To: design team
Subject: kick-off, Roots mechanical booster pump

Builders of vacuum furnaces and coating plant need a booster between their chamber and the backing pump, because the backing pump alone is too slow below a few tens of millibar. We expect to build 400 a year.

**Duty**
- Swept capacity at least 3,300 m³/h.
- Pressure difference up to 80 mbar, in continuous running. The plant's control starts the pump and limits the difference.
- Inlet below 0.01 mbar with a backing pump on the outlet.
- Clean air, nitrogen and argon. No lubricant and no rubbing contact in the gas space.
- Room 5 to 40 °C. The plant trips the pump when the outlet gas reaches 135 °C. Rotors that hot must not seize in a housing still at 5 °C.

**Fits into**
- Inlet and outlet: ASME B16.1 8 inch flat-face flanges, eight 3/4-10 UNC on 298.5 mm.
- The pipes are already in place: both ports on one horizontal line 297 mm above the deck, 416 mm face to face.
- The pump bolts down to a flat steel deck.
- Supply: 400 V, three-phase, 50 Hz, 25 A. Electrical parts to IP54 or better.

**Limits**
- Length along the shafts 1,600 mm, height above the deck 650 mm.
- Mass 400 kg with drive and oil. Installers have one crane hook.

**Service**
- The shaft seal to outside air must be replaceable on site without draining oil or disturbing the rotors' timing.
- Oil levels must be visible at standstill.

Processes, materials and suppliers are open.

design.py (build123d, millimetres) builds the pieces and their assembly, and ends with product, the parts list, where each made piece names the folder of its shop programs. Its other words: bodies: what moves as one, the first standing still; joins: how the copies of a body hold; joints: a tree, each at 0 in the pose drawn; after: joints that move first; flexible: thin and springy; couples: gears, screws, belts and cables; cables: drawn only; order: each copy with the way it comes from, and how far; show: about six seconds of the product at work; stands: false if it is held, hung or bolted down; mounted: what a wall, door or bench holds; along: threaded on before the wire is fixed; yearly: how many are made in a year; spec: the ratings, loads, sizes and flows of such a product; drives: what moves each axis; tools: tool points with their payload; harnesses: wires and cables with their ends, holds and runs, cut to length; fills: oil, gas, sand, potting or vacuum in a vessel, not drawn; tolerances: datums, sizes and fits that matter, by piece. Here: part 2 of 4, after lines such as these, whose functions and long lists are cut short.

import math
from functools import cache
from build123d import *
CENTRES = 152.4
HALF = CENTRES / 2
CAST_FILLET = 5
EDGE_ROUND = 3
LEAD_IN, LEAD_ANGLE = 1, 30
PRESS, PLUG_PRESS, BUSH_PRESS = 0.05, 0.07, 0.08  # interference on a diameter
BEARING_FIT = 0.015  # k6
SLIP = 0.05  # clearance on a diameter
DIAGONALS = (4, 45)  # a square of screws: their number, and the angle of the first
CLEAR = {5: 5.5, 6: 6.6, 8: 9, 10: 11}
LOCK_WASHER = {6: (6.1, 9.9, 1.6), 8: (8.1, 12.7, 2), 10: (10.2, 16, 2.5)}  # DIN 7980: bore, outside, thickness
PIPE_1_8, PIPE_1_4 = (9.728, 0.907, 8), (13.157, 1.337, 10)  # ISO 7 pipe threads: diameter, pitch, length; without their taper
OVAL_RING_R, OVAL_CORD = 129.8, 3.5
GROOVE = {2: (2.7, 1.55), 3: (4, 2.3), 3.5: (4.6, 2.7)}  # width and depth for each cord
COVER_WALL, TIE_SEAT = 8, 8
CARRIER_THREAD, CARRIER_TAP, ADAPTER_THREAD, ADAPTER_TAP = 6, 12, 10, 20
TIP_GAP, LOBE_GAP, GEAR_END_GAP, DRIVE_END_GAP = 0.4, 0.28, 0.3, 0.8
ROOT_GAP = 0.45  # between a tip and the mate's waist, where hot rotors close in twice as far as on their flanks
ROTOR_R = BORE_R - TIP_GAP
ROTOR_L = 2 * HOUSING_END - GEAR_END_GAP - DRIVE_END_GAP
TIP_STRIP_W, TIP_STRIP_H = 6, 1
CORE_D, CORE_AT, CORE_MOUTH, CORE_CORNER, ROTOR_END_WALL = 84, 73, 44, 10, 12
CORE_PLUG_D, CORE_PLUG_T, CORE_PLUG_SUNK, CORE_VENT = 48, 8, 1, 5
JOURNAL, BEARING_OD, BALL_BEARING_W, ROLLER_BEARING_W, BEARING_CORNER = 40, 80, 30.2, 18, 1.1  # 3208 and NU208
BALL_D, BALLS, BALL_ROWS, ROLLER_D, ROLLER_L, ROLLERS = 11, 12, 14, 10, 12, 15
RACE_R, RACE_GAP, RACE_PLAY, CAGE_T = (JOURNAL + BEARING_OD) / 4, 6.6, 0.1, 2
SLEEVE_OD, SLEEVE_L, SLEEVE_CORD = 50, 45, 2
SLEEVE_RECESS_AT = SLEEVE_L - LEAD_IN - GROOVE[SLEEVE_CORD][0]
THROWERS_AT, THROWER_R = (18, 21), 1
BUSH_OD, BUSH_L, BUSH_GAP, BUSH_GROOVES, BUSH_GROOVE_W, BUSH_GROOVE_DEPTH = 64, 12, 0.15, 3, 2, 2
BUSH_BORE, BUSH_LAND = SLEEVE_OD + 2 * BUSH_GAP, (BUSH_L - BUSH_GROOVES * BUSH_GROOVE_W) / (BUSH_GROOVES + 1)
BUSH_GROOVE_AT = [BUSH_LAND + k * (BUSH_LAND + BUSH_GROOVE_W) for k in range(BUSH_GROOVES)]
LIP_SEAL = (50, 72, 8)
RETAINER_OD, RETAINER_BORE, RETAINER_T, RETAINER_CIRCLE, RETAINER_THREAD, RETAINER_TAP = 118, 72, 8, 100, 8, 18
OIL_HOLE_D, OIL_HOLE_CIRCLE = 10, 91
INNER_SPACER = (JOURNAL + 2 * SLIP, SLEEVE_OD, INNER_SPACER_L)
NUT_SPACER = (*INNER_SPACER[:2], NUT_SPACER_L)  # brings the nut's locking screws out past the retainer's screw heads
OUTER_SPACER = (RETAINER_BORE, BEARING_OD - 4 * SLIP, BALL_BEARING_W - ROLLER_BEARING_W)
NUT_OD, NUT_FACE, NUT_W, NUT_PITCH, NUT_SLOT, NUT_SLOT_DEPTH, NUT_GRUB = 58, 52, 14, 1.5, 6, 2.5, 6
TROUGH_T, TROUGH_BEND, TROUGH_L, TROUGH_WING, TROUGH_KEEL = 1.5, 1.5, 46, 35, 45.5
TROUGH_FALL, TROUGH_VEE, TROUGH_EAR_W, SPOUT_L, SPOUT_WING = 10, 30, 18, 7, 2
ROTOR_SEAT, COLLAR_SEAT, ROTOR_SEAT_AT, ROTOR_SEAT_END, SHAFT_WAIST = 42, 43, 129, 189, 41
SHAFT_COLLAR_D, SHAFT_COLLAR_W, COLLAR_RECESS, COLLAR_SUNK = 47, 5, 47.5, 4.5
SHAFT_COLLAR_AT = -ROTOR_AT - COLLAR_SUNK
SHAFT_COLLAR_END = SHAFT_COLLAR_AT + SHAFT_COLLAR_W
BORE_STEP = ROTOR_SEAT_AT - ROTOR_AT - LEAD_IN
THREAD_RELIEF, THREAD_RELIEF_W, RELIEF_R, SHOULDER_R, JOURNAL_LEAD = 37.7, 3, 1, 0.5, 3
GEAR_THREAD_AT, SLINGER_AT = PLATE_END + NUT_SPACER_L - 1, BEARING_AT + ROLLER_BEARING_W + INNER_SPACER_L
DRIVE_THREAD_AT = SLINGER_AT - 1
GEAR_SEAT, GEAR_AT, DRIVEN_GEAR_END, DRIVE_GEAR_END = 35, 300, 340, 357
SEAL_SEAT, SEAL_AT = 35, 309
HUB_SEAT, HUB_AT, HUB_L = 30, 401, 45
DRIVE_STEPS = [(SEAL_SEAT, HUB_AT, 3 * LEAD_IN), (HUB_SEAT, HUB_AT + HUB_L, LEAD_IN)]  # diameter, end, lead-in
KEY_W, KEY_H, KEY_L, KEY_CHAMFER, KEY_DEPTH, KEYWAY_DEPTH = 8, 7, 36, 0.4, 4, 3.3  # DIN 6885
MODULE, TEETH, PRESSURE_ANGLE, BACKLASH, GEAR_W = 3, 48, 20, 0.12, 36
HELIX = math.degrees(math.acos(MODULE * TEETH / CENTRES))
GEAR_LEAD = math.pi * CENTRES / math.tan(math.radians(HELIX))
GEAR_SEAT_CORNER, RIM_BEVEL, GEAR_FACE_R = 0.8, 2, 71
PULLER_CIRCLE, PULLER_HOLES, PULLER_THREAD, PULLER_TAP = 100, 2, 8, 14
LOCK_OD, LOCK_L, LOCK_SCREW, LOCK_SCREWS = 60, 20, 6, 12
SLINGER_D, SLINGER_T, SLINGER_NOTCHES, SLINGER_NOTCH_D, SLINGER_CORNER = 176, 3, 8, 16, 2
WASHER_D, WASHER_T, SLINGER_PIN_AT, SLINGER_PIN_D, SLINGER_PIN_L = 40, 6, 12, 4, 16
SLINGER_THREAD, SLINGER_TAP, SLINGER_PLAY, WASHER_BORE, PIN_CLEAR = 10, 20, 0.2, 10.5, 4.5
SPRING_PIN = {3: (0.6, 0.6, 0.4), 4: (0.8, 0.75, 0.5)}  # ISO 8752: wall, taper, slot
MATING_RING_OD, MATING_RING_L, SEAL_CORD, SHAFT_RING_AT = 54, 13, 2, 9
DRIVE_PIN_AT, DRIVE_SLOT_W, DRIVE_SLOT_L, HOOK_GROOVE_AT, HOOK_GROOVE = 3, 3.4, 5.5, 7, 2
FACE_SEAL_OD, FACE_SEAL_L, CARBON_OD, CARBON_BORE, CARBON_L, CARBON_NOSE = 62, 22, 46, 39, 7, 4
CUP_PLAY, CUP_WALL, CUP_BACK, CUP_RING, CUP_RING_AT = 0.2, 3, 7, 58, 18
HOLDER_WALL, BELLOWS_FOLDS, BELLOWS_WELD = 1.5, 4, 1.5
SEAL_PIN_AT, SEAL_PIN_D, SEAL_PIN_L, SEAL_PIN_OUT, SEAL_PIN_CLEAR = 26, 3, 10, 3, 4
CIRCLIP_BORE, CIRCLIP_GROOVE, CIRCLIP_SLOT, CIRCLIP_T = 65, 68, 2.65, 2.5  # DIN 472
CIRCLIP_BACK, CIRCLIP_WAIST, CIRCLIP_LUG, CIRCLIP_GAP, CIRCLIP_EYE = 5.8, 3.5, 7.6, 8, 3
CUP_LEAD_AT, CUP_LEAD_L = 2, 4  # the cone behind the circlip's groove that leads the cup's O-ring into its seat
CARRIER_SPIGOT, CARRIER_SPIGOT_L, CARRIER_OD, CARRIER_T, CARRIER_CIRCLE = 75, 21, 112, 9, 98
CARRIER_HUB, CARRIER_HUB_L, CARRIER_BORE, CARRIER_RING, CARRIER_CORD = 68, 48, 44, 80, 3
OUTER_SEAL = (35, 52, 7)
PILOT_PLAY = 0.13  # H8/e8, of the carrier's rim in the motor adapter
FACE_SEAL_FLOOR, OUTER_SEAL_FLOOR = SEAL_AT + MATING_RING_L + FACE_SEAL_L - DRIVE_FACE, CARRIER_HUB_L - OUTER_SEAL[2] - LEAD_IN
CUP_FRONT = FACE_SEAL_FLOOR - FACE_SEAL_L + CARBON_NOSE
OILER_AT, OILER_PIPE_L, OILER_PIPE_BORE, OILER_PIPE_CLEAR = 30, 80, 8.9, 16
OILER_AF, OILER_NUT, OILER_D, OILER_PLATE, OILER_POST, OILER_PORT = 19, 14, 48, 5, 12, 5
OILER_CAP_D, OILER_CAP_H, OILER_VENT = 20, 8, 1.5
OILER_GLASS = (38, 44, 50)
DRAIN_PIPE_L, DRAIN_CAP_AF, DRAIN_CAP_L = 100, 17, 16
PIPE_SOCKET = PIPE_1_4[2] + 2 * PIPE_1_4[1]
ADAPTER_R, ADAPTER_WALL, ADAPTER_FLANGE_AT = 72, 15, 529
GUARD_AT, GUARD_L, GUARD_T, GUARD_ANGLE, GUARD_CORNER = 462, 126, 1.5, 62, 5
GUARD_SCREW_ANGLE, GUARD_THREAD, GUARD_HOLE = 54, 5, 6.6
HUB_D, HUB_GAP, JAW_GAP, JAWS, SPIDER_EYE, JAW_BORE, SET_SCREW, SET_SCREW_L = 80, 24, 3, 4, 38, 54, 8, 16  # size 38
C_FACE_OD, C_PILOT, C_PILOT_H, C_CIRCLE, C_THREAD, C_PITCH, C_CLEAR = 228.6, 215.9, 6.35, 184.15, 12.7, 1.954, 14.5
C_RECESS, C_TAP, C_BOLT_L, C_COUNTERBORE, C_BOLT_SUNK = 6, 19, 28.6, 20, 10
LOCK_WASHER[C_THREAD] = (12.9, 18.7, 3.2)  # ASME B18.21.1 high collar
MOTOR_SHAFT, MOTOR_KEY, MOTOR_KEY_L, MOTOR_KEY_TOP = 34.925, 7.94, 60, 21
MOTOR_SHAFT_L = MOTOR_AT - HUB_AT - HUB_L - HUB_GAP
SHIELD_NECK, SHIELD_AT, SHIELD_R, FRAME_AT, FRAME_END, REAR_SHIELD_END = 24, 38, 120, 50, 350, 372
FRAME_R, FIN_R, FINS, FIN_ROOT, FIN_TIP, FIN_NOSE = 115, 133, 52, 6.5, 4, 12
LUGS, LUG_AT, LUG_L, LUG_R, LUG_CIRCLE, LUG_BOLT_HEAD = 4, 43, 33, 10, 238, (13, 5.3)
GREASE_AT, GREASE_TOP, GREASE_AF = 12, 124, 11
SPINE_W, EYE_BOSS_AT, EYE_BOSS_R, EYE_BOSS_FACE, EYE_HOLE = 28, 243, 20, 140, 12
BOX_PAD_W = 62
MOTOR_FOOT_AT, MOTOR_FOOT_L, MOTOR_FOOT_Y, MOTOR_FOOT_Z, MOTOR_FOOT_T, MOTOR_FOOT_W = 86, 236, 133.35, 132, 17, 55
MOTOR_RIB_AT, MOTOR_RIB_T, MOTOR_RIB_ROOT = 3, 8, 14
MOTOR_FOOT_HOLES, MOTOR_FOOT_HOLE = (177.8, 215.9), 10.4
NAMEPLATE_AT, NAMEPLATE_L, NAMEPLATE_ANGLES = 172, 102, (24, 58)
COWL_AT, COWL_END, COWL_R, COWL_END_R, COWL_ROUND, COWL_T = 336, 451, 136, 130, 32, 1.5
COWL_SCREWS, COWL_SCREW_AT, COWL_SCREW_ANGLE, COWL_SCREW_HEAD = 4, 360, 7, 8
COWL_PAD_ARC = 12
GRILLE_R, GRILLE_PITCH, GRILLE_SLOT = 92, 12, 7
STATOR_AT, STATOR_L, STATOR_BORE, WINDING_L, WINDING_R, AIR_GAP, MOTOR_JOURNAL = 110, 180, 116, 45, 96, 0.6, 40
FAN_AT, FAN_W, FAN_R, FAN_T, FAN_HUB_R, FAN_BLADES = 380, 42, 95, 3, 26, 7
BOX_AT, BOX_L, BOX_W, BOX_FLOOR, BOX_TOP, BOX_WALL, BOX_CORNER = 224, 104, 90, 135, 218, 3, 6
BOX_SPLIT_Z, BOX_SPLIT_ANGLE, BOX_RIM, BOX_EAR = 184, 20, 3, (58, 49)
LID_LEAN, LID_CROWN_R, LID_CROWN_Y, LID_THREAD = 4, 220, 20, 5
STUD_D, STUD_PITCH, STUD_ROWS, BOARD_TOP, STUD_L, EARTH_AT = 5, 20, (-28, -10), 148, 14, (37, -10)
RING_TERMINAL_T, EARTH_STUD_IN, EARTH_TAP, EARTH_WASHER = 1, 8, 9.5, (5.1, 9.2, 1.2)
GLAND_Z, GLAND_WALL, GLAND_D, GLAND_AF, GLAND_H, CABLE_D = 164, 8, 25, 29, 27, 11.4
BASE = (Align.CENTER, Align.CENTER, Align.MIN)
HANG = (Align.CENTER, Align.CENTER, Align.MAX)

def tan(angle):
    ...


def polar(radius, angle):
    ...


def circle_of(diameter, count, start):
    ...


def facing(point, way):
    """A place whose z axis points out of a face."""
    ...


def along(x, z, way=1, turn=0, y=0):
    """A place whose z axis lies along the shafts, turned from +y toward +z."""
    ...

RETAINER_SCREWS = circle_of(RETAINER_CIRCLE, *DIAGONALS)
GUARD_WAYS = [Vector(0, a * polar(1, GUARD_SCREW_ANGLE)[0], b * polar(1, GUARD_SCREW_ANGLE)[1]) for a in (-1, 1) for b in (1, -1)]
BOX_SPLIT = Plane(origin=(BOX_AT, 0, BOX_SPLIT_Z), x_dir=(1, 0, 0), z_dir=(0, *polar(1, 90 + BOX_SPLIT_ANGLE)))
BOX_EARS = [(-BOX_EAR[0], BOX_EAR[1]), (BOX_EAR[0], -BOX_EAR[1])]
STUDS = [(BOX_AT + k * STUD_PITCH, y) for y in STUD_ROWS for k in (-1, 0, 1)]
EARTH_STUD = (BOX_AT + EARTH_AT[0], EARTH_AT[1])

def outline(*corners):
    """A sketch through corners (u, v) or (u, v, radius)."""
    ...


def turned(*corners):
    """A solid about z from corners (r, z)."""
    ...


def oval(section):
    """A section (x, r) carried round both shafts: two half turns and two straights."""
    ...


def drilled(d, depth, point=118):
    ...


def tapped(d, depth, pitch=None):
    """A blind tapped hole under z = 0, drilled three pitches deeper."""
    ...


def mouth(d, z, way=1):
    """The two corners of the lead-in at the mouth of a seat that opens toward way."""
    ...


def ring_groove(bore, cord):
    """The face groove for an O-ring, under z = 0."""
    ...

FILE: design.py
# Rotating group


def lobe_outline(stock=0):
    """Two round lobes along x, and between them the waists that the mate's lobes generate, eased toward their roots."""
    tip = ROTOR_R + LOBE_GAP / 2
    centre = (tip**2 - HALF**2) / (2 * (tip - polar(HALF, 45)[0]))

    def waist(angle):
        mate = Vector(polar(CENTRES, angle)) + Vector(polar(centre, 2 * angle + 90))
        eased = (ROOT_GAP - LOBE_GAP) * polar(1, 2 * angle)[0] ** 4
        return mate + (Vector(polar(HALF, angle)) - mate).normalized() * (tip - centre + LOBE_GAP / 2 + eased - stock)

    points = [waist(90 + 45 * (0.15 * k / 16 + 0.85 * (k / 16) ** 3)) for k in range(-16, 17)]
    with BuildSketch() as sketch:
        with BuildLine():
            for side in (1, -1):
                Spline(*[p * side for p in points])
                ThreePointArc(points[-1] * side, (-side * (ROTOR_R + stock), 0), points[0] * -side)
        make_face()
        if not stock:  # a flat on each side leaves the tip strip
            with GridLocations(2 * ROTOR_R, 4 * TIP_STRIP_W, 2, 2):
                Rectangle(2 * TIP_STRIP_H, 3 * TIP_STRIP_W, mode=Mode.SUBTRACT)
    return sketch.sketch


def lobe_core(beyond=0):
    """The hollow of a lobe. Its mouths are small, so that the end walls take the plugs' grip and the lobe keeps its form."""
    half = [(0, -beyond), (CORE_MOUTH / 2, -beyond), (CORE_MOUTH / 2, ROTOR_END_WALL), (CORE_D / 2, ROTOR_END_WALL + EDGE_ROUND, CORE_CORNER)]
    return turned(*half, *[(r, ROTOR_L - z, *radius) for r, z, *radius in half[::-1]])


@cache
def make_rotor():
    edge, wide, narrow = LEAD_IN / 2, COLLAR_SEAT / 2, ROTOR_SEAT / 2
    with BuildPart() as rotor:
        extrude(lobe_outline(), ROTOR_L, dir=(0, 0, 1))
        add(turned((0, 0), (COLLAR_RECESS / 2, 0), (COLLAR_RECESS / 2, COLLAR_SUNK), (wide + edge, COLLAR_SUNK), (wide, COLLAR_SUNK + edge), (wide, BORE_STEP),
                   (narrow, BORE_STEP), (narrow, ROTOR_L - edge), (narrow + edge, ROTOR_L), (0, ROTOR_L)), mode=Mode.SUBTRACT)
        with PolarLocations(CORE_AT, 2):
            add(lobe_core(), mode=Mode.SUBTRACT)
            with Locations((0, 0, 0), (0, 0, ROTOR_L)):
                Cylinder(CORE_PLUG_D / 2, 2 * (CORE_PLUG_T + CORE_PLUG_SUNK), mode=Mode.SUBTRACT)
    return rotor.part


@cache
def make_core_plug():
    with BuildPart() as plug:
        Cylinder((CORE_PLUG_D + PLUG_PRESS) / 2, CORE_PLUG_T, align=BASE)
        chamfer(plug.edges().filter_by(GeomType.CIRCLE), LEAD_IN / 2)
        # the hollow lobe is pumped down with the chamber: no shut-in air presses on the plug or seeps past it
        Hole(CORE_VENT / 2)
    return plug.part


def rotor_seats(stock=0):
    """Corners from the waist out to the journal: with the collar at the gear end, and with a lead-in at the drive end."""
    wide, narrow, fit = ((d + over) / 2 + stock for d, over in ((COLLAR_SEAT, PRESS), (ROTOR_SEAT, PRESS), (JOURNAL, BEARING_FIT)))
    waist, near, far = (SHAFT_WAIST / 2, ROTOR_SEAT_AT - 3 * LEAD_IN), SHAFT_COLLAR_AT - stock, SHAFT_COLLAR_END + stock
    return ([waist, (wide, ROTOR_SEAT_AT), (wide, near, SHOULDER_R), (SHAFT_COLLAR_D / 2, near), (SHAFT_COLLAR_D / 2, far), (fit, far, SHOULDER_R)],
            [waist, (narrow, ROTOR_SEAT_AT), (narrow, ROTOR_SEAT_END - 3 * LEAD_IN), (fit, ROTOR_SEAT_END)])


def shaft_thread(thread_at, shoulder):
    """Corners outward: the journal's lead-in, the relief and the M40 x 1.5 thread."""
    journal, relief, relief_at = JOURNAL / 2, THREAD_RELIEF / 2, thread_at - THREAD_RELIEF_W
    return [((JOURNAL + BEARING_FIT) / 2, relief_at - JOURNAL_LEAD), (relief, relief_at, RELIEF_R), (relief, thread_at, RELIEF_R), (journal, thread_at),
            (journal, shoulder - LEAD_IN), (journal - LEAD_IN, shoulder)]


def shaft_step(d, start, end, lead=LEAD_IN):
    return [(d / 2, start, SHOULDER_R), (d / 2, end - lead), (d / 2 - LEAD_IN, end)]


def shaft_blank(gear_end, drive_steps):
    gear_side = rotor_seats()[0] + shaft_thread(GEAR_THREAD_AT, GEAR_AT) + shaft_step(GEAR_SEAT - SLIP / 2, GEAR_AT, gear_end)
    drive_side = rotor_seats()[1] + shaft_thread(DRIVE_THREAD_AT, SEAL_AT)
    for d, end, lead in drive_steps:
        drive_side += shaft_step(d, drive_side[-1][1], end, lead)
    return turned((0, -gear_end), *[(r, -z, *radius) for r, z, *radius in gear_side[::-1]], *drive_side, (0, drive_side[-1][1]))


@cache
def make_drive_shaft():
    with BuildPart() as shaft:
        add(shaft_blank(DRIVE_GEAR_END, DRIVE_STEPS))
        with BuildSketch(Plane.YZ.offset(HUB_SEAT / 2 - KEY_DEPTH)):
            with Locations((0, HUB_AT + HUB_L / 2)):
                SlotOverall(KEY_L, KEY_W, rotation=90)
        extrude(amount=KEY_H, mode=Mode.SUBTRACT)
        # the pin that drives the face seal's ring
        with Locations(along(SEAL_SEAT / 2, SEAL_AT + DRIVE_PIN_AT)):
            add(drilled(SEAL_PIN_D, SEAL_PIN_L - SEAL_PIN_OUT + 1), mode=Mode.SUBTRACT)
        # bolt and pin of the slinger
        with Locations(Location((0, 0, -DRIVE_GEAR_END), (180, 0, 0))):
            add(tapped(SLINGER_THREAD, SLINGER_TAP), mode=Mode.SUBTRACT)
            with Locations((SLINGER_PIN_AT, 0)):
                add(drilled(SLINGER_PIN_D, SLINGER_PIN_L / 2 + 1), mode=Mode.SUBTRACT)
    return shaft.part


@cache
def make_driven_shaft():
    with BuildPart() as shaft:
        add(shaft_blank(DRIVEN_GEAR_END, []))
    return shaft.part


@cache
def ring(bore, outside, length, edge=0):
    with BuildPart() as part:
        Cylinder(outside / 2, length, align=BASE)
        Cylinder(bore / 2, length, align=BASE, mode=Mode.SUBTRACT)
        if edge:
            chamfer(part.edges().filter_by(GeomType.CIRCLE), edge)
    return part.part


@cache
def make_seal_sleeve():
    """Its O-ring goes on after it, over a thimble, into the open recess at its outer end; the shim shuts the recess."""
    bore, out, recess = (JOURNAL + SLIP) / 2, SLEEVE_OD / 2, JOURNAL + 2 * GROOVE[SLEEVE_CORD][1]
    with BuildPart() as sleeve:
        add(turned((bore, 0), (out, 0), (out, SLEEVE_L - 3 * LEAD_IN), (out - LEAD_IN, SLEEVE_L), *mouth(recess, SLEEVE_L)[::-1], (recess / 2, SLEEVE_RECESS_AT, SHOULDER_R), (bore, SLEEVE_RECESS_AT)))
        chamfer(sleeve.edges().filter_by(GeomType.CIRCLE).group_by(Axis.Z)[0], LEAD_IN / 2)
        # the ridge between two grooves throws creeping oil off into the drained room before the labyrinth
        with Locations(*[(0, 0, z) for z in THROWERS_AT]):
            Torus(out, THROWER_R, mode=Mode.SUBTRACT)
    return sleeve.part


@cache
def make_labyrinth_bush():
    with BuildPart() as bush:
        add(ring(BUSH_BORE, BUSH_OD + BUSH_PRESS, BUSH_L))
        chamfer(bush.edges().filter_by(GeomType.CIRCLE).group_by(SortBy.RADIUS)[-1], LEAD_IN / 2)
        with Locations(*[(0, 0, z) for z in BUSH_GROOVE_AT]):
            Cylinder(BUSH_BORE / 2 + BUSH_GROOVE_DEPTH, BUSH_GROOVE_W, align=BASE, mode=Mode.SUBTRACT)
    return bush.part


def tooth_outline():
    """The involute teeth in the plane of rotation, with one tooth on +x."""
    angle = math.atan(tan(PRESSURE_ANGLE) / math.cos(math.radians(HELIX)))
    base, tip, root = HALF * math.cos(angle), HALF + MODULE, HALF - 1.25 * MODULE

    def half_tooth(r):
        here = math.acos(base / r)
        return math.degrees(math.pi / (2 * TEETH) - BACKLASH / (4 * HALF) + math.tan(angle) - angle - math.tan(here) + here)

    radii = [root + (tip - root) * k / 4 for k in range(5)]
    with BuildSketch() as sketch:
        with BuildLine():
            for k in range(TEETH):
                middle, step = 360 * k / TEETH, 360 / TEETH
                rising, falling = ([polar(r, middle + side * half_tooth(r)) for r in radii] for side in (-1, 1))
                Spline(*rising)
                ThreePointArc(rising[-1], polar(tip, middle), falling[-1])
                Spline(*falling[::-1])
                ThreePointArc(falling[0], polar(root, middle + step / 2), polar(root, middle + step - half_tooth(root)))
        make_face()
    return sketch.sketch


def timing_gear(hand):
    with BuildPart() as gear:
        add(Solid.extrude_linear_with_rotation(tooth_outline().face(), (0, 0, 0), (0, 0, GEAR_W), hand * 360 * GEAR_W / GEAR_LEAD))
        # the rim is bevelled from under the roots to the tips
        beyond = 2 * (HALF + MODULE) - GEAR_FACE_R
        add([turned((GEAR_FACE_R, z), (GEAR_FACE_R, z - way), (beyond, z - way), (beyond, z + way * 2 * RIM_BEVEL)) for z, way in ((0, 1), (GEAR_W, -1))], mode=Mode.SUBTRACT)
        # centring bore and seat of the locking rings
        step = GEAR_W - LOCK_L
        add(turned((0, 0), (GEAR_SEAT / 2 + LEAD_IN / 2, 0), (GEAR_SEAT / 2, LEAD_IN / 2), (GEAR_SEAT / 2, step), (LOCK_OD / 2, step, GEAR_SEAT_CORNER), (LOCK_OD / 2, GEAR_W - LEAD_IN), (LOCK_OD / 2 + LEAD_IN, GEAR_W), (0, GEAR_W)), mode=Mode.SUBTRACT)
        with Locations((0, 0, GEAR_W)):
            with PolarLocations(PULLER_CIRCLE / 2, PULLER_HOLES):
                add(tapped(PULLER_THREAD, PULLER_TAP), mode=Mode.SUBTRACT)
    return gear.part


@cache
def make_drive_gear():
    return timing_gear(1)


@cache
def make_driven_gear():
    return timing_gear(-1)


@cache
def make_bearing_retainer():
    with BuildPart() as retainer:
        add(ring(RETAINER_BORE, RETAINER_OD, RETAINER_T, LEAD_IN / 2))
        with Locations(*RETAINER_SCREWS):
            Hole(CLEAR[RETAINER_THREAD] / 2)
        # whichever way it is fitted, one hole meets the oil way
        with PolarLocations(OIL_HOLE_CIRCLE / 2, len(RETAINER_SCREWS)):
            Hole(OIL_HOLE_D / 2)
    return retainer.part


def make_outer_spacer():
    return ring(*OUTER_SPACER, LEAD_IN / 2)


def make_inner_spacer():
    return ring(*INNER_SPACER, LEAD_IN / 2)


def make_nut_spacer():
    return ring(*NUT_SPACER, LEAD_IN / 2)


def trough_folds():
    """The underside of one wing, the root of its ear in that plane, and the angle that lays the ear on the retainer."""
    wing = Plane(Location((0, 0, TROUGH_KEEL), (0, -TROUGH_FALL, 0)) * Rot(TROUGH_VEE, 0, 0) * Pos(0, 0, -TROUGH_BEND - TROUGH_T))
    across = TROUGH_WING - TROUGH_EAR_W / 2
    out = (TROUGH_T + TROUGH_BEND * (1 + wing.z_dir.X) - wing.origin.X - across * wing.y_dir.X) / wing.x_dir.X
    return wing, Location((out, across, 0), math.degrees(math.atan2(wing.y_dir.X, wing.x_dir.X))), math.degrees(math.acos(-wing.z_dir.X))


def trough_flats():
    """The wing with its half of the spout, the ear, and the place of the ear."""
    wing, root, angle = trough_folds()
    inner, outer = (tuple((root * Pos(0, side * TROUGH_EAR_W / 2)).position)[:2] for side in (-1, 1))
    place = Plane(wing.location * root * Location((0, 0, -TROUGH_BEND), (0, -angle, 0)) * Pos(0, 0, TROUGH_BEND))
    screw = place.to_local_coords(Vector(TROUGH_T, *RETAINER_SCREWS[0]))
    half = TROUGH_EAR_W / 2
    with BuildSketch() as ear:
        add(outline((0, -half), (0, half), (screw.X - half, half, CAST_FILLET), (screw.X - half, -half, CAST_FILLET)))
        with Locations((screw.X, screw.Y)):
            Circle(CLEAR[RETAINER_THREAD] / 2, mode=Mode.SUBTRACT)
    flat = outline((-SPOUT_L, 0), (TROUGH_L, 0), (TROUGH_L, outer[1], CAST_FILLET), outer, inner, (inner[0] + TROUGH_T, inner[1] - TROUGH_T), (0, SPOUT_WING), (-SPOUT_L, SPOUT_WING))
    return flat, ear.sketch, place


def make_oil_trough():
    """A vee that falls toward the retainer's top hole; x = 0 is the retainer's face, on the shaft's axis."""
    (wing, root, angle), (flat, ear, place) = trough_folds(), trough_flats()
    hinge = Plane(wing.location * root)
    with BuildPart() as trough:
        extrude(wing * flat, TROUGH_T)
        with BuildSketch(wing.location * Plane.XZ.location * Pos(-SPOUT_L, 0)):
            Rectangle(SPOUT_L + TROUGH_L, TROUGH_T, align=Align.MIN)
        revolve(axis=Axis((0, 0, TROUGH_KEEL), -wing.x_dir), revolution_arc=TROUGH_VEE)
        with BuildSketch(hinge.location * Plane.YZ.location):
            Rectangle(TROUGH_EAR_W, TROUGH_T, align=(Align.CENTER, Align.MIN))
        revolve(axis=Axis(hinge.offset(-TROUGH_BEND).origin, -hinge.y_dir), revolution_arc=angle)
        extrude(place * ear, TROUGH_T)
        mirror(about=Plane.XZ)
    return trough.part


def slinger(bore, pin_hole=0):
    with BuildPart() as disc:
        with BuildSketch() as blank:
            Circle(SLINGER_D / 2)
            with PolarLocations(SLINGER_D / 2, SLINGER_NOTCHES):
                Circle(SLINGER_NOTCH_D / 2, mode=Mode.SUBTRACT)
            fillet(blank.vertices(), SLINGER_CORNER)
            Circle(bore / 2, mode=Mode.SUBTRACT)
            if pin_hole:
                with Locations((SLINGER_PIN_AT, 0)):
                    Circle(pin_hole / 2, mode=Mode.SUBTRACT)
        extrude(amount=SLINGER_T)
    return disc.part


def make_gear_end_slinger():
    return slinger(SLINGER_THREAD + SLINGER_PLAY, PIN_CLEAR)


def make_drive_end_slinger():
    return slinger(JOURNAL + SLINGER_PLAY)


def make_slinger_washer():
    with BuildPart() as washer:
        Cylinder(WASHER_D / 2, WASHER_T, align=BASE)
        chamfer(washer.edges().filter_by(GeomType.CIRCLE), LEAD_IN / 2)
        Hole(WASHER_BORE / 2)
        with Locations((SLINGER_PIN_AT, 0)):
            Hole(PIN_CLEAR / 2)
    return washer.part


def cup_seat():
    """Corners inward. The mouth is wider than the cup's O-ring, which so passes the circlip's groove untouched."""
    cone = CUP_FRONT + CUP_LEAD_AT
    return [*mouth(CIRCLIP_BORE, -CARRIER_SPIGOT_L, -1), (CIRCLIP_BORE / 2, cone), (FACE_SEAL_OD / 2, cone + CUP_LEAD_L), (FACE_SEAL_OD / 2, FACE_SEAL_FLOOR), (CARRIER_BORE / 2, FACE_SEAL_FLOOR)]


def make_seal_carrier():
    """z = 0 lies on the drive cover."""
    spigot, rim = (CARRIER_SPIGOT - SLIP) / 2, (CARRIER_OD - PILOT_PLAY) / 2
    with BuildPart() as carrier:
        add(turned((0, -CARRIER_SPIGOT_L), (spigot - LEAD_IN, -CARRIER_SPIGOT_L), (spigot, LEAD_IN - CARRIER_SPIGOT_L), (spigot, 0), (rim, 0), (rim, CARRIER_T - LEAD_IN), (rim - LEAD_IN, CARRIER_T),
                   (CARRIER_HUB / 2, CARRIER_T, EDGE_ROUND), (CARRIER_HUB / 2, CARRIER_HUB_L - LEAD_IN), (CARRIER_HUB / 2 - LEAD_IN, CARRIER_HUB_L), (0, CARRIER_HUB_L)))
        # seats of the face seal and the outer lip seal
        add(turned((0, -CARRIER_SPIGOT_L), *cup_seat(), (CARRIER_BORE / 2, OUTER_SEAL_FLOOR), (OUTER_SEAL[1] / 2, OUTER_SEAL_FLOOR), *mouth(OUTER_SEAL[1], CARRIER_HUB_L), (0, CARRIER_HUB_L)), mode=Mode.SUBTRACT)
        add(ring_groove(CARRIER_RING, CARRIER_CORD), rotation=(180, 0, 0), mode=Mode.SUBTRACT)
        # a circlip holds the seal's cup against the air's pressure, and a pin keeps it from turning
        with Locations((0, 0, CUP_FRONT)):
            Cylinder(CIRCLIP_GROOVE / 2, CIRCLIP_SLOT, align=HANG, mode=Mode.SUBTRACT)
        with Locations(facing((SEAL_PIN_AT, 0, FACE_SEAL_FLOOR), (0, 0, -1))):
            add(drilled(SEAL_PIN_D, SEAL_PIN_L - SEAL_PIN_OUT + 1), mode=Mode.SUBTRACT)
        # oil feed and drain
        with Locations(facing((0, 0, OILER_AT), (0, 1, 0))):
            Hole(PIPE_1_4[0] / 2)
        with PolarLocations(CARRIER_CIRCLE / 2, *DIAGONALS):
            Hole(CLEAR[CARRIER_THREAD] / 2)
    return carrier.part


# Guard


@cache
def make_guard():
    """Rolled about x, on the -y side."""
    outer = ADAPTER_R + GUARD_T
    with BuildPart() as guard:
        with BuildSketch(Plane.XY.rotated((180 - GUARD_ANGLE, 0, 0))):
            with Locations((0, ADAPTER_R + GUARD_T / 2)):
                Rectangle(GUARD_L, GUARD_T)
        revolve(axis=Axis.X, revolution_arc=2 * GUARD_ANGLE)
        fillet(guard.edges().group_by(SortBy.LENGTH)[0], GUARD_CORNER)
        with Locations(*[facing(way * outer, way) for way in GUARD_WAYS[:2]]):
            Cylinder(GUARD_HOLE / 2, 4 * GUARD_T, mode=Mode.SUBTRACT)
    return guard.part


# Bought: motor; its bearings, its coils and the gasket of its lid are not drawn as pieces


def box_outline(inset=0):
    with BuildSketch() as sketch:
        with Locations((BOX_AT, 0)):
            RectangleRounded(BOX_L - 2 * inset, BOX_W - 2 * inset, BOX_CORNER - inset)
    return sketch.sketch


def box_rim():
    """The rim of the terminal box with its two ears, in the slanted plane where the lid parts."""
    with BuildSketch() as rim:
        RectangleRounded(BOX_L + BOX_RIM, BOX_W / polar(1, BOX_SPLIT_ANGLE)[0] + 2 * BOX_RIM, BOX_CORNER)
        for x, y in BOX_EARS:
            SlotCenterPoint((0.9 * x, 0.9 * y), (x, y), 2 * BOX_CORNER + 1)
    return rim.sketch


def cowl_radius(x):
    return COWL_R + (COWL_END_R - COWL_R) * (x - COWL_AT) / (COWL_END - COWL_AT)


def make_motor_case():
    stator_end = STATOR_AT + STATOR_L
    with BuildPart() as fins:
        with BuildSketch(Plane.YZ):
            with PolarLocations(0, FINS, 180 / FINS):
                add(outline((FRAME_R - 1, -FIN_ROOT / 2), (FIN_R + 1, -FIN_TIP / 2), (FIN_R + 1, FIN_TIP / 2), (FRAME_R - 1, FIN_ROOT / 2)))
            with Locations((-FRAME_R, 0)):
                Rectangle(2 * (FIN_R - FRAME_R) + 2, SPINE_W)
            with Locations((0, FRAME_R)):
                Rectangle(BOX_PAD_W, 2 * (FIN_R - FRAME_R) + 2)
        extrude(amount=FRAME_END)
        revolve(outline((FRAME_AT + 1, 0), (FRAME_AT + 1, FRAME_R + 2), (FRAME_AT + FIN_NOSE, FIN_R), (FRAME_END, FIN_R), (FRAME_END, 0)), Axis.X, mode=Mode.INTERSECT)
    with BuildPart() as box:
        extrude(Plane.XY.offset(BOX_FLOOR) * box_outline(), BOX_TOP - BOX_FLOOR)
        split(bisect_by=BOX_SPLIT, keep=Keep.BOTTOM)
        extrude(BOX_SPLIT * box_rim(), -2 * BOX_RIM)
        extrude(Plane.XY.offset(BOX_FLOOR + BOX_WALL) * box_outline(BOX_WALL), BOX_TOP, mode=Mode.SUBTRACT)
        with Locations(*[BOX_SPLIT * Pos(ear) for ear in BOX_EARS]):
            Cylinder(LID_THREAD / 2, 2 * BOX_RIM, align=HANG, mode=Mode.SUBTRACT)
        with Locations((BOX_AT, 0, BOX_FLOOR)):
            Box(BOX_L - 4 * BOX_CORNER, BOX_W - 3 * BOX_CORNER, BOX_FLOOR - WINDING_R, align=HANG)
        with Locations(facing((BOX_AT, BOX_W / 2 - BOX_WALL, GLAND_Z), (0, 1, 0))):
            Cylinder(GLAND_AF / 2 + 3, GLAND_WALL, align=BASE)
            Cylinder(GLAND_D / 2, GLAND_WALL, align=BASE, mode=Mode.SUBTRACT)
        # terminal board with six studs and the three delta links, and the tapped boss for the earth stud
        with Locations((BOX_AT, sum(STUD_ROWS) / 2, BOARD_TOP)):
            with Locations((0, 0, -1)):
                Box(3 * STUD_PITCH - 2, 2 * STUD_PITCH - 4, BOARD_TOP - BOX_FLOOR - 2, align=HANG)
            with GridLocations(STUD_PITCH, 0, 3, 1):
                Box(STUD_PITCH / 2, 1.5 * STUD_PITCH, 1, align=HANG)
        with Locations((*EARTH_STUD, BOARD_TOP)):
            Cylinder(BOX_CORNER, BOARD_TOP - BOX_FLOOR - 1, align=HANG)
            add(tapped(STUD_D, EARTH_TAP), mode=Mode.SUBTRACT)
        with Locations(*[(x, y, BOARD_TOP) for x, y in STUDS]):
            Cylinder(STUD_D / 2, STUD_L, align=BASE)
    with BuildPart() as case:
        revolve(outline((0, 0), (0, C_PILOT / 2 - SLIP / 2, LEAD_IN), (C_PILOT_H, C_PILOT / 2 - SLIP / 2), (C_PILOT_H, C_FACE_OD / 2), (SHIELD_NECK, C_FACE_OD / 2, 2 * CAST_FILLET), (SHIELD_AT, SHIELD_R, CAST_FILLET), (FRAME_AT, SHIELD_R, LEAD_IN),
                        (FRAME_AT, FRAME_R), (REAR_SHIELD_END, FRAME_R, 4 * CAST_FILLET), (REAR_SHIELD_END, 0)), Axis.X)
        add(fins.part)
        add(box.part)
        # lugs and bolts of the end shield
        with Locations(along(LUG_AT, 0)):
            with PolarLocations(LUG_CIRCLE / 2, LUGS):
                add(turned((0, 0), (LUG_R, 0, LEAD_IN), (LUG_R, LUG_L, CAST_FILLET), (0, LUG_L)))
                add(hexagon(*LUG_BOLT_HEAD), rotation=(180, 0, 0))
        # grease plug of the front bearing
        with Locations((GREASE_AT, 0, C_PILOT / 2)):
            add(hexagon(GREASE_AF, GREASE_TOP - C_PILOT / 2), rotation=(0, 0, 30))
        # boss of the lifting eye
        with Locations(facing((EYE_BOSS_AT, -EYE_BOSS_FACE, 0), (0, -1, 0))):
            add(turned((0, 0), (EYE_BOSS_R - 3, 0, EDGE_ROUND), (EYE_BOSS_R + 3, FRAME_R - EYE_BOSS_FACE - 3), (0, FRAME_R - EYE_BOSS_FACE - 3)))
            add(drilled(EYE_HOLE, EYE_BOSS_R), mode=Mode.SUBTRACT)
        # feet, turned to the rear
        sole, inner = MOTOR_FOOT_Y - MOTOR_FOOT_T, MOTOR_FOOT_Z - MOTOR_FOOT_W
        for side in (1, -1):
            foot = (MOTOR_FOOT_Y, side * MOTOR_FOOT_Z), (sole, side * MOTOR_FOOT_Z, EDGE_ROUND), (sole, side * (inner + MOTOR_FOOT_T), CAST_FILLET), (MOTOR_FOOT_W, side * (inner + MOTOR_FOOT_T)), (MOTOR_FOOT_W, side * inner), (MOTOR_FOOT_Y, side * inner)
            extrude(Plane.YZ.offset(MOTOR_FOOT_AT) * outline(*foot), MOTOR_FOOT_L)
            rib = outline((sole + 1, side * (MOTOR_FOOT_Z - 1)), (sole - MOTOR_RIB_ROOT, side * (inner + 1)), (sole + 1, side * (inner + 1)))
            for x in (MOTOR_RIB_AT, MOTOR_FOOT_L - MOTOR_RIB_AT - MOTOR_RIB_T):
                extrude(Plane.YZ.offset(MOTOR_FOOT_AT + x) * rib, MOTOR_RIB_T)
        with Locations(Plane(origin=(MOTOR_FOOT_AT + MOTOR_FOOT_L / 2, sole, 0), x_dir=(1, 0, 0), z_dir=(0, 1, 0))):
            with GridLocations(*MOTOR_FOOT_HOLES, 2, 2):
                Cylinder(MOTOR_FOOT_HOLE / 2, MOTOR_FOOT_T, align=BASE, mode=Mode.SUBTRACT)
        # rating plate
        plate = outline((NAMEPLATE_AT, FIN_R - 0.5), (NAMEPLATE_AT + NAMEPLATE_L, FIN_R - 0.5), (NAMEPLATE_AT + NAMEPLATE_L, FIN_R + 1), (NAMEPLATE_AT, FIN_R + 1))
        revolve(Rot(180 - NAMEPLATE_ANGLES[1], 0, 0) * plate, Axis.X, NAMEPLATE_ANGLES[1] - NAMEPLATE_ANGLES[0])
        # room of the rotor, round the winding heads
        room, bore, shaft = FRAME_R - COVER_WALL, STATOR_BORE / 2, MOTOR_JOURNAL / 2 + SLIP
        head = lambda x, way: [(x, room), (x, WINDING_R), (x + way * WINDING_L, WINDING_R, 12), (x + way * WINDING_L, bore + 4, 12), (x, bore + 4), (x, bore)]
        revolve(outline((0, 0), (0, shaft), (SHIELD_AT, shaft), (SHIELD_AT, room), *head(STATOR_AT, -1), *head(stator_end, 1)[::-1], (FRAME_END - 4, room), (FRAME_END - 4, shaft), (REAR_SHIELD_END, shaft), (REAR_SHIELD_END, 0)), Axis.X, mode=Mode.SUBTRACT)
        with Locations(along(0, 0, -1)):
            with PolarLocations(C_CIRCLE / 2, *DIAGONALS):
                add(tapped(C_THREAD, C_TAP, C_PITCH), mode=Mode.SUBTRACT)
    return case.part


def make_motor_cowl():
    with BuildPart() as cowl:
        revolve(outline((COWL_AT, 0), (COWL_AT, COWL_R), (COWL_END, COWL_END_R, COWL_ROUND), (COWL_END, 0)), Axis.X)
        with Locations(*[facing((COWL_SCREW_AT, y, z), (0, y, z)) for y, z in circle_of(2 * cowl_radius(COWL_SCREW_AT) - COWL_T, COWL_SCREWS, COWL_SCREW_ANGLE)]):
            Cylinder(COWL_SCREW_HEAD / 2, COWL_SCREW_HEAD / 2, align=BASE)
        revolve(outline((COWL_AT, 0), (COWL_AT, COWL_R - COWL_T), (COWL_END - COWL_T, COWL_END_R - COWL_T, COWL_ROUND - COWL_T), (COWL_END - COWL_T, 0)), Axis.X, mode=Mode.SUBTRACT)
        # a pad at each screw seats it on the fins
        for k in range(COWL_SCREWS):
            turn = COWL_SCREW_ANGLE - COWL_PAD_ARC / 2 + 360 * k / COWL_SCREWS
            revolve(Rot(turn, 0, 0) * outline((COWL_AT + 2, FIN_R), (FRAME_END, FIN_R), (FRAME_END, COWL_R - 1), (COWL_AT + 2, COWL_R - 1)), Axis.X, COWL_PAD_ARC)
        # grille
        count = int(GRILLE_R / GRILLE_PITCH)
        with BuildSketch(Plane.YZ.offset(COWL_END)):
            for z in (GRILLE_PITCH * k for k in range(-count, count + 1)):
                reach = math.sqrt(GRILLE_R**2 - z**2)
                with Locations((reach / 2, z), (-reach / 2, z)):
                    SlotOverall(reach - GRILLE_SLOT, GRILLE_SLOT)
        extrude(amount=-2 * COWL_T, mode=Mode.SUBTRACT)
    return cowl.part


def make_motor_shaft():
    """With its key, cage rotor and fan; z = 0 lies in the mounting face."""
    end, journal, core = MOTOR_SHAFT / 2, MOTOR_JOURNAL / 2, STATOR_BORE / 2 - AIR_GAP
    with BuildPart() as shaft:
        add(turned((0, -MOTOR_SHAFT_L), (end - LEAD_IN, -MOTOR_SHAFT_L), (end, LEAD_IN - MOTOR_SHAFT_L), (end, 0), (journal, 0), (journal, STATOR_AT), (core, STATOR_AT), (core, STATOR_AT + STATOR_L),
                   (journal, STATOR_AT + STATOR_L), (journal, FAN_AT), (FAN_R, FAN_AT), (FAN_R, FAN_AT + FAN_T), (FAN_HUB_R, FAN_AT + 2 * FAN_T), (FAN_HUB_R, FAN_AT + FAN_W), (0, FAN_AT + FAN_W)))
        with Locations((MOTOR_KEY_TOP - MOTOR_KEY / 2, 0, 2 - MOTOR_SHAFT_L)):
            Box(MOTOR_KEY, MOTOR_KEY, MOTOR_KEY_L, align=BASE)
        with Locations((0, 0, FAN_AT + 1)):
            with PolarLocations((FAN_R + journal) / 2 - 1, FAN_BLADES):
                Box(FAN_R - journal, FAN_T, FAN_W - 2, align=BASE)
    return shaft.part

def lid_dome(wall=0):
    """The crowned dome of the lid, or the room under it."""
    low = BOX_SPLIT_Z - BOX_W / 2 * tan(BOX_SPLIT_ANGLE) - BOX_RIM
    with BuildPart() as lid:
        for z, inset in ((low, wall), (BOX_TOP + 1, wall + LID_LEAN)):
            with BuildSketch(Plane(origin=(BOX_AT, 0, z))):
                RectangleRounded(BOX_L - 2 * inset, BOX_W - 2 * inset, BOX_CORNER - wall)
        loft(ruled=True)
        with Locations(along(BOX_AT, BOX_TOP - LID_CROWN_R, y=LID_CROWN_Y)):
            Cylinder(LID_CROWN_R - wall, 2 * BOX_L, mode=Mode.INTERSECT)
        if not wall:
            fillet(lid.faces().sort_by(Axis.Z)[-1].edges(), EDGE_ROUND)
    return lid.part


def make_terminal_lid():
    with BuildPart() as lid:
        add(lid_dome())
        split(bisect_by=BOX_SPLIT, keep=Keep.TOP)
        extrude(BOX_SPLIT * box_rim(), BOX_RIM)
        add(lid_dome(BOX_WALL), mode=Mode.SUBTRACT)
        with Locations(*[BOX_SPLIT * Pos(ear) for ear in BOX_EARS]):
            Cylinder(CLEAR[LID_THREAD] / 2, BOX_RIM, align=BASE, mode=Mode.SUBTRACT)
    return lid.part


def make_cable_gland():
    with BuildPart() as gland:
        add(turned((0, -GLAND_WALL), (GLAND_D / 2, -GLAND_WALL), (GLAND_D / 2, GLAND_H, CAST_FILLET), (0, GLAND_H)))
        add(hexagon(GLAND_AF, GLAND_H / 4))
        with Locations((0, 0, GLAND_H / 3)):
            add(hexagon(GLAND_AF, GLAND_H / 3))
        Hole(CABLE_D / 2)
    return gland.part


# Bought: coupling, bearings and seals


def jaw_sectors(count, start, bore):
    half = tan(45 / JAWS) * HUB_D
    with BuildSketch() as sketch:
        with PolarLocations(0, count, start):
            add(outline((0, 0), (HUB_D, -half), (HUB_D, half)))
        Circle(HUB_D / 2, mode=Mode.INTERSECT)
        Circle(bore / 2, mode=Mode.SUBTRACT)
    return sketch.sketch


def coupling_hub(bore, key, keyway_top):
    with BuildPart() as hub:
        add(ring(bore, HUB_D, HUB_L))
        chamfer(hub.edges().group_by(Axis.Z)[0], LEAD_IN / 2)
        extrude(Plane.XY.offset(HUB_L) * jaw_sectors(JAWS, 0, JAW_BORE), HUB_GAP - JAW_GAP)
        Box(keyway_top, key, HUB_L, align=(Align.MIN, Align.CENTER, Align.MIN), mode=Mode.SUBTRACT)
        with Locations(facing((0, 0, HUB_L / 2), (1, 0, 0))):
            Cylinder(SET_SCREW / 2, HUB_D, align=BASE, mode=Mode.SUBTRACT)
    return hub.part


def make_pump_hub():
    return coupling_hub(HUB_SEAT, KEY_W, HUB_SEAT / 2 + KEYWAY_DEPTH)


def make_motor_hub():
    return coupling_hub(MOTOR_SHAFT, MOTOR_KEY, MOTOR_KEY_TOP + 0.3)


def make_spider():
    with BuildPart() as spider:
        extrude(jaw_sectors(2 * JAWS, 90 / JAWS, SPIDER_EYE + 2), HUB_GAP - 2 * JAW_GAP)
        add(ring(SPIDER_EYE, JAW_BORE - 0.6, HUB_GAP - 2 * JAW_GAP))
    return spider.part


def make_key():
    with BuildPart() as key:
        with BuildSketch():
            SlotOverall(KEY_L, KEY_W)
        extrude(amount=KEY_H)
        chamfer(key.faces().filter_by(Axis.Z).edges(), KEY_CHAMFER)
    return key.part


@cache
def spring_pin(d, length):
    wall, taper, slot = SPRING_PIN[d]
    with BuildPart() as pin:
        Cylinder(d / 2, length, align=HANG)
        chamfer(pin.edges().filter_by(GeomType.CIRCLE), taper, wall / 2)
        Cylinder(d / 2 - wall, length, align=HANG, mode=Mode.SUBTRACT)
        with Locations((0, -d / 2)):
            Box(slot, d, length, align=HANG, mode=Mode.SUBTRACT)
    return pin.part


def ball_rows():
    return [(0, 0, (BALL_BEARING_W + side * BALL_ROWS) / 2) for side in (1, -1)]


@cache
def make_ball_bearing_outer():
    with BuildPart() as race:
        add(ring(2 * RACE_R + RACE_GAP, BEARING_OD, BALL_BEARING_W, BEARING_CORNER / 2))
        with Locations(*ball_rows()):
            Torus(RACE_R, BALL_D / 2 + RACE_PLAY, mode=Mode.SUBTRACT)
    return race.part


@cache
def make_ball_bearing_inner():
    with BuildPart() as race:
        add(ring(JOURNAL, 2 * RACE_R - RACE_GAP, BALL_BEARING_W, BEARING_CORNER / 2))
        with Locations(*ball_rows()):
            with PolarLocations(RACE_R, BALLS, 180 / BALLS):
                Sphere(BALL_D / 2)
        with Locations(ball_rows()[1]):
            add(ring(2 * RACE_R - CAGE_T, 2 * RACE_R + CAGE_T, BALL_ROWS))
    return race.part


@cache
def make_roller_bearing_outer():
    """Its two ribs guide the rollers."""
    with BuildPart() as race:
        add(ring(2 * RACE_R + RACE_GAP, BEARING_OD, ROLLER_BEARING_W, BEARING_CORNER / 2))
        with Locations((0, 0, ROLLER_BEARING_W / 2)):
            Cylinder(RACE_R + ROLLER_D / 2 + RACE_PLAY, ROLLER_L + 2 * RACE_PLAY, mode=Mode.SUBTRACT)
    return race.part


@cache
def make_roller_bearing_inner():
    with BuildPart() as race:
        add(ring(JOURNAL, 2 * (RACE_R + RACE_PLAY) - ROLLER_D, ROLLER_BEARING_W, BEARING_CORNER / 2))
        with Locations((0, 0, ROLLER_BEARING_W / 2)):
            with PolarLocations(RACE_R, ROLLERS, 180 / ROLLERS):
                Cylinder(ROLLER_D / 2, ROLLER_L)
        with Locations((0, 0, (ROLLER_BEARING_W - ROLLER_L) / 2 - CAGE_T)):
            add(ring(2 * RACE_R - CAGE_T, 2 * RACE_R + CAGE_T, ROLLER_L + 2 * CAGE_T))
    return race.part


@cache
def make_lock_nut():
    with BuildPart() as nut:
        Cylinder(NUT_OD / 2, NUT_W, align=BASE)
        chamfer(nut.edges().group_by(Axis.Z)[0], (NUT_OD - NUT_FACE) / 2)
        Hole(JOURNAL / 2)
        with PolarLocations(NUT_OD / 2, 3, 60):
            Box(2 * NUT_SLOT_DEPTH, NUT_SLOT, 3 * NUT_W, mode=Mode.SUBTRACT)
        with Locations(*[facing((x, y, 0.6 * NUT_W), (x, y, 0)) for x, y in circle_of(NUT_OD, 3, 0)]):
            Cylinder(NUT_GRUB / 2, 2, mode=Mode.SUBTRACT)
    return nut.part


@cache
def make_locking_rings():
    with BuildPart() as rings:
        add(ring(GEAR_SEAT - SLIP / 2 - PRESS, LOCK_OD + PRESS, LOCK_L, LEAD_IN))
        with Locations((0, 0, LOCK_L)):
            with PolarLocations((GEAR_SEAT + LOCK_OD) / 4, LOCK_SCREWS):
                add(cap_screw(LOCK_SCREW, LOCK_L / 2))
    return rings.part


@cache
def lip_seal(shaft, outside, width):
    """DIN 3760 type A; the open side with the spring is +z."""
    r, room = shaft / 2, (outside - shaft) / 2
    shell = [(0.93, 0), (1, 0.1), (1, 0.9), (0.93, 1), (0.76, 1), (0.72, 0.95), (0.72, 0.28)]
    lip = [(0.3, 0.28), (0.25, 0.42), (0.3, 0.56), (0.4, 0.66), (0.36, 0.88), (0.3, 0.95), (0.23, 0.95), (0, 0.72), (0.205, 0.28), (0.22, 0)]
    return turned(*[(r + a * room, b * width) for a, b in shell], *[(r + a * width, b * width) for a, b in lip])


@cache
def make_chamber_seal():
    """Its lip lies over toward the oil, +z, and is backed by the case against the sump's pressure."""
    r, room, width = LIP_SEAL[0] / 2, (LIP_SEAL[1] - LIP_SEAL[0]) / 2, LIP_SEAL[2]
    corners = (0.1, 0), (0.93, 0), (1, 0.1), (1, 0.9), (0.93, 1), (0.76, 1), (0.76, 0.45), (0.2, 0.45), (0.12, 0.6), (0.09, 0.9), (0, 0.9), (0.03, 0.5), (0.1, 0.3)
    return turned(*[(r + a * room, b * width) for a, b in corners])


def make_mating_ring():
    """Slides up to the shoulder on its O-ring and over the shaft's pin; hooks draw it out through the cover's bore by its groove."""
    width, depth = GROOVE[SEAL_CORD]
    with BuildPart() as part:
        add(ring(SEAL_SEAT + SLIP, MATING_RING_OD, MATING_RING_L, LEAD_IN / 2))
        with Locations((0, 0, SHAFT_RING_AT)):
            Cylinder(SEAL_SEAT / 2 + depth, width, mode=Mode.SUBTRACT)
        Box(SEAL_SEAT / 2 + SEAL_PIN_OUT + LEAD_IN / 2, DRIVE_SLOT_W, DRIVE_SLOT_L, align=(Align.MIN, Align.CENTER, Align.MIN), mode=Mode.SUBTRACT)
        with Locations((0, 0, HOOK_GROOVE_AT)):
            add(ring(MATING_RING_OD - 2 * HOOK_GROOVE, MATING_RING_OD, HOOK_GROOVE), mode=Mode.SUBTRACT)
    return part.part


def make_face_seal():
    """Cup, welded bellows and the carbon's holder, at working length; z = 0 is the carbon's face."""
    bore, holder, cup, (width, depth) = CARBON_BORE / 2, CARBON_OD / 2 + HOLDER_WALL, (FACE_SEAL_OD - CUP_PLAY) / 2, GROOVE[SEAL_CORD]
    front, back = CARBON_L + HOLDER_WALL, FACE_SEAL_L - CUP_BACK
    folds = [(holder if k % 2 else bore, front + (back - front) * k / (2 * BELLOWS_FOLDS)) for k in range(2 * BELLOWS_FOLDS + 1)]
    with BuildPart() as seal:
        add(turned((holder, front), (holder, CARBON_NOSE), (CARBON_OD / 2, CARBON_NOSE), (CARBON_OD / 2, CARBON_L), (bore, CARBON_L), *folds, (bore, FACE_SEAL_L), (cup, FACE_SEAL_L, LEAD_IN),
                   (cup, CARBON_NOSE), (cup - CUP_WALL, CARBON_NOSE), (cup - CUP_WALL, back), *[(r + BELLOWS_WELD, z) for r, z in folds[::-1]]))
        with Locations((0, 0, CUP_RING_AT - width / 2)):
            add(ring(FACE_SEAL_OD - 2 * depth, FACE_SEAL_OD + depth, width), mode=Mode.SUBTRACT)
        with Locations((SEAL_PIN_AT, 0, FACE_SEAL_L)):
            Cylinder(SEAL_PIN_CLEAR / 2, SEAL_PIN_OUT + 1, align=HANG, mode=Mode.SUBTRACT)
    return seal.part


def make_seal_circlip():
    """Sprung into its groove, with the gap at -y."""
    outer = CIRCLIP_GROOVE / 2
    eye = (CIRCLIP_GAP + CIRCLIP_LUG) / 2
    eyes = [(side * eye, -math.sqrt((outer - CIRCLIP_LUG / 2) ** 2 - eye**2)) for side in (1, -1)]
    with BuildPart() as clip:
        with BuildSketch():
            Circle(outer + 1)
            with Locations((0, (CIRCLIP_WAIST - CIRCLIP_BACK) / 2)):
                Circle(outer - (CIRCLIP_WAIST + CIRCLIP_BACK) / 2, mode=Mode.SUBTRACT)
            Rectangle(2 * eye, 2 * outer, align=(Align.CENTER, Align.MAX), mode=Mode.SUBTRACT)
            with Locations(*eyes):
                Circle(CIRCLIP_LUG / 2)
                Circle(CIRCLIP_EYE / 2, mode=Mode.SUBTRACT)
            Circle(outer, mode=Mode.INTERSECT)
        extrude(amount=CIRCLIP_T)
    return clip.part


def make_oiler():
    """Base, hollow post and vented lid; z = 0 is the mouth of its thread."""
    floor = OILER_NUT + OILER_PLATE
    roof = floor + OILER_GLASS[2]
    cap, rim, post = roof + OILER_PLATE, OILER_D / 2, OILER_POST / 2
    with BuildPart() as oiler:
        add(turned((0, OILER_NUT), (rim, OILER_NUT, EDGE_ROUND), (rim, floor), (post, floor), (post, roof), (rim, roof), (rim, cap, EDGE_ROUND),
                   (OILER_CAP_D / 2, cap), (OILER_CAP_D / 2, cap + OILER_CAP_H, LEAD_IN), (0, cap + OILER_CAP_H)))
        with Locations(facing((0, 0, OILER_NUT), (0, 0, -1))):
            add(hexagon(OILER_AF, OILER_NUT))
        Cylinder(PIPE_1_4[0] / 2, PIPE_SOCKET, align=BASE, mode=Mode.SUBTRACT)
        Cylinder(OILER_PIPE_BORE / 2, cap, align=BASE, mode=Mode.SUBTRACT)
        Hole(OILER_VENT / 2)
        with Locations(along(0, floor + OILER_PORT), along(0, roof - OILER_PORT)):
            Hole(OILER_PORT / 2)
    return oiler.part


def make_drain_cap():
    with BuildPart() as cap:
        add(hexagon(DRAIN_CAP_AF, DRAIN_CAP_L))
        Cylinder(PIPE_1_4[0] / 2, PIPE_SOCKET, align=BASE, mode=Mode.SUBTRACT)
    return cap.part


@cache
def o_ring(bore, cord):
    with BuildPart() as part:
        Torus((bore + cord) / 2, cord / 2)
    return part.part


@cache
def make_oval_ring():
    return oval(Pos(0, OVAL_RING_R) * Circle(OVAL_CORD / 2))


# Bought: fasteners and plugs


@cache
def hexagon(flats, height):
    with BuildPart() as part:
        with BuildSketch():
            RegularPolygon(flats / 2, 6, major_radius=False)
        extrude(amount=height)
        add(turned((0, 0), (0.6 * flats, 0), (0.6 * flats, height - 0.15 * flats * tan(30)), (0.45 * flats, height), (0, height)), mode=Mode.INTERSECT)
    return part.part


def shank(d, length):
    return turned((0, 0), (d / 2, 0), (d / 2, 0.6 - length), (d / 2 - 0.6, -length), (0, -length))


def socket(flats, top, depth):
    with BuildPart() as recess:
        with BuildSketch(Plane.XY.offset(top)):
            RegularPolygon(flats / 2, 6, major_radius=False)
        extrude(amount=-depth)
    return recess.part


@cache
def cap_screw(d, length, head=None):
    across, key = {6: (10, 5), 8: (13, 6), 10: (16, 7 if head else 8), C_THREAD: (19.05, 9.525)}[d]
    head = head or d
    with BuildPart() as screw:
        Cylinder(across / 2, head, align=BASE)
        chamfer(screw.edges().group_by(Axis.Z)[-1], d / 12)
        add(shank(d, length))
        add(socket(key, head, 0.55 * head), mode=Mode.SUBTRACT)
    return screw.part


@cache
def lock_washer(d):
    _, outside, thickness = LOCK_WASHER[d]
    with BuildPart() as washer:  # pressed flat
        add(ring(*LOCK_WASHER[d]))
        with Locations((outside / 2, 0, thickness / 2)):
            Box(outside, thickness / 4, outside, rotation=(LEAD_ANGLE, 0, 0), mode=Mode.SUBTRACT)
    return washer.part


@cache
def hex_bolt(d, length, flats, head):
    with BuildPart() as bolt:
        add(hexagon(flats, head))
        add(shank(d, length))
    return bolt.part


@cache
def make_terminal_nut():  # ISO 4032 M5
    with BuildPart() as nut:
        add(hexagon(8, 4.7))
        Hole(STUD_D / 2)
    return nut.part


@cache
def make_guard_screw():  # ISO 7380 M5 x 10
    with BuildPart() as screw:
        add(turned((0, 0), (4.75, 0), (4.75, 0.5), (3.2, 2.75, 2), (0, 2.75)))
        add(shank(GUARD_THREAD, 10))
        add(socket(3, 2.75, 2), mode=Mode.SUBTRACT)
    return screw.part


@cache
def grub(d, length, key):
    with BuildPart() as screw:
        add(shank(d, length))
        add(socket(key, 0, 4), mode=Mode.SUBTRACT)
    return screw.part
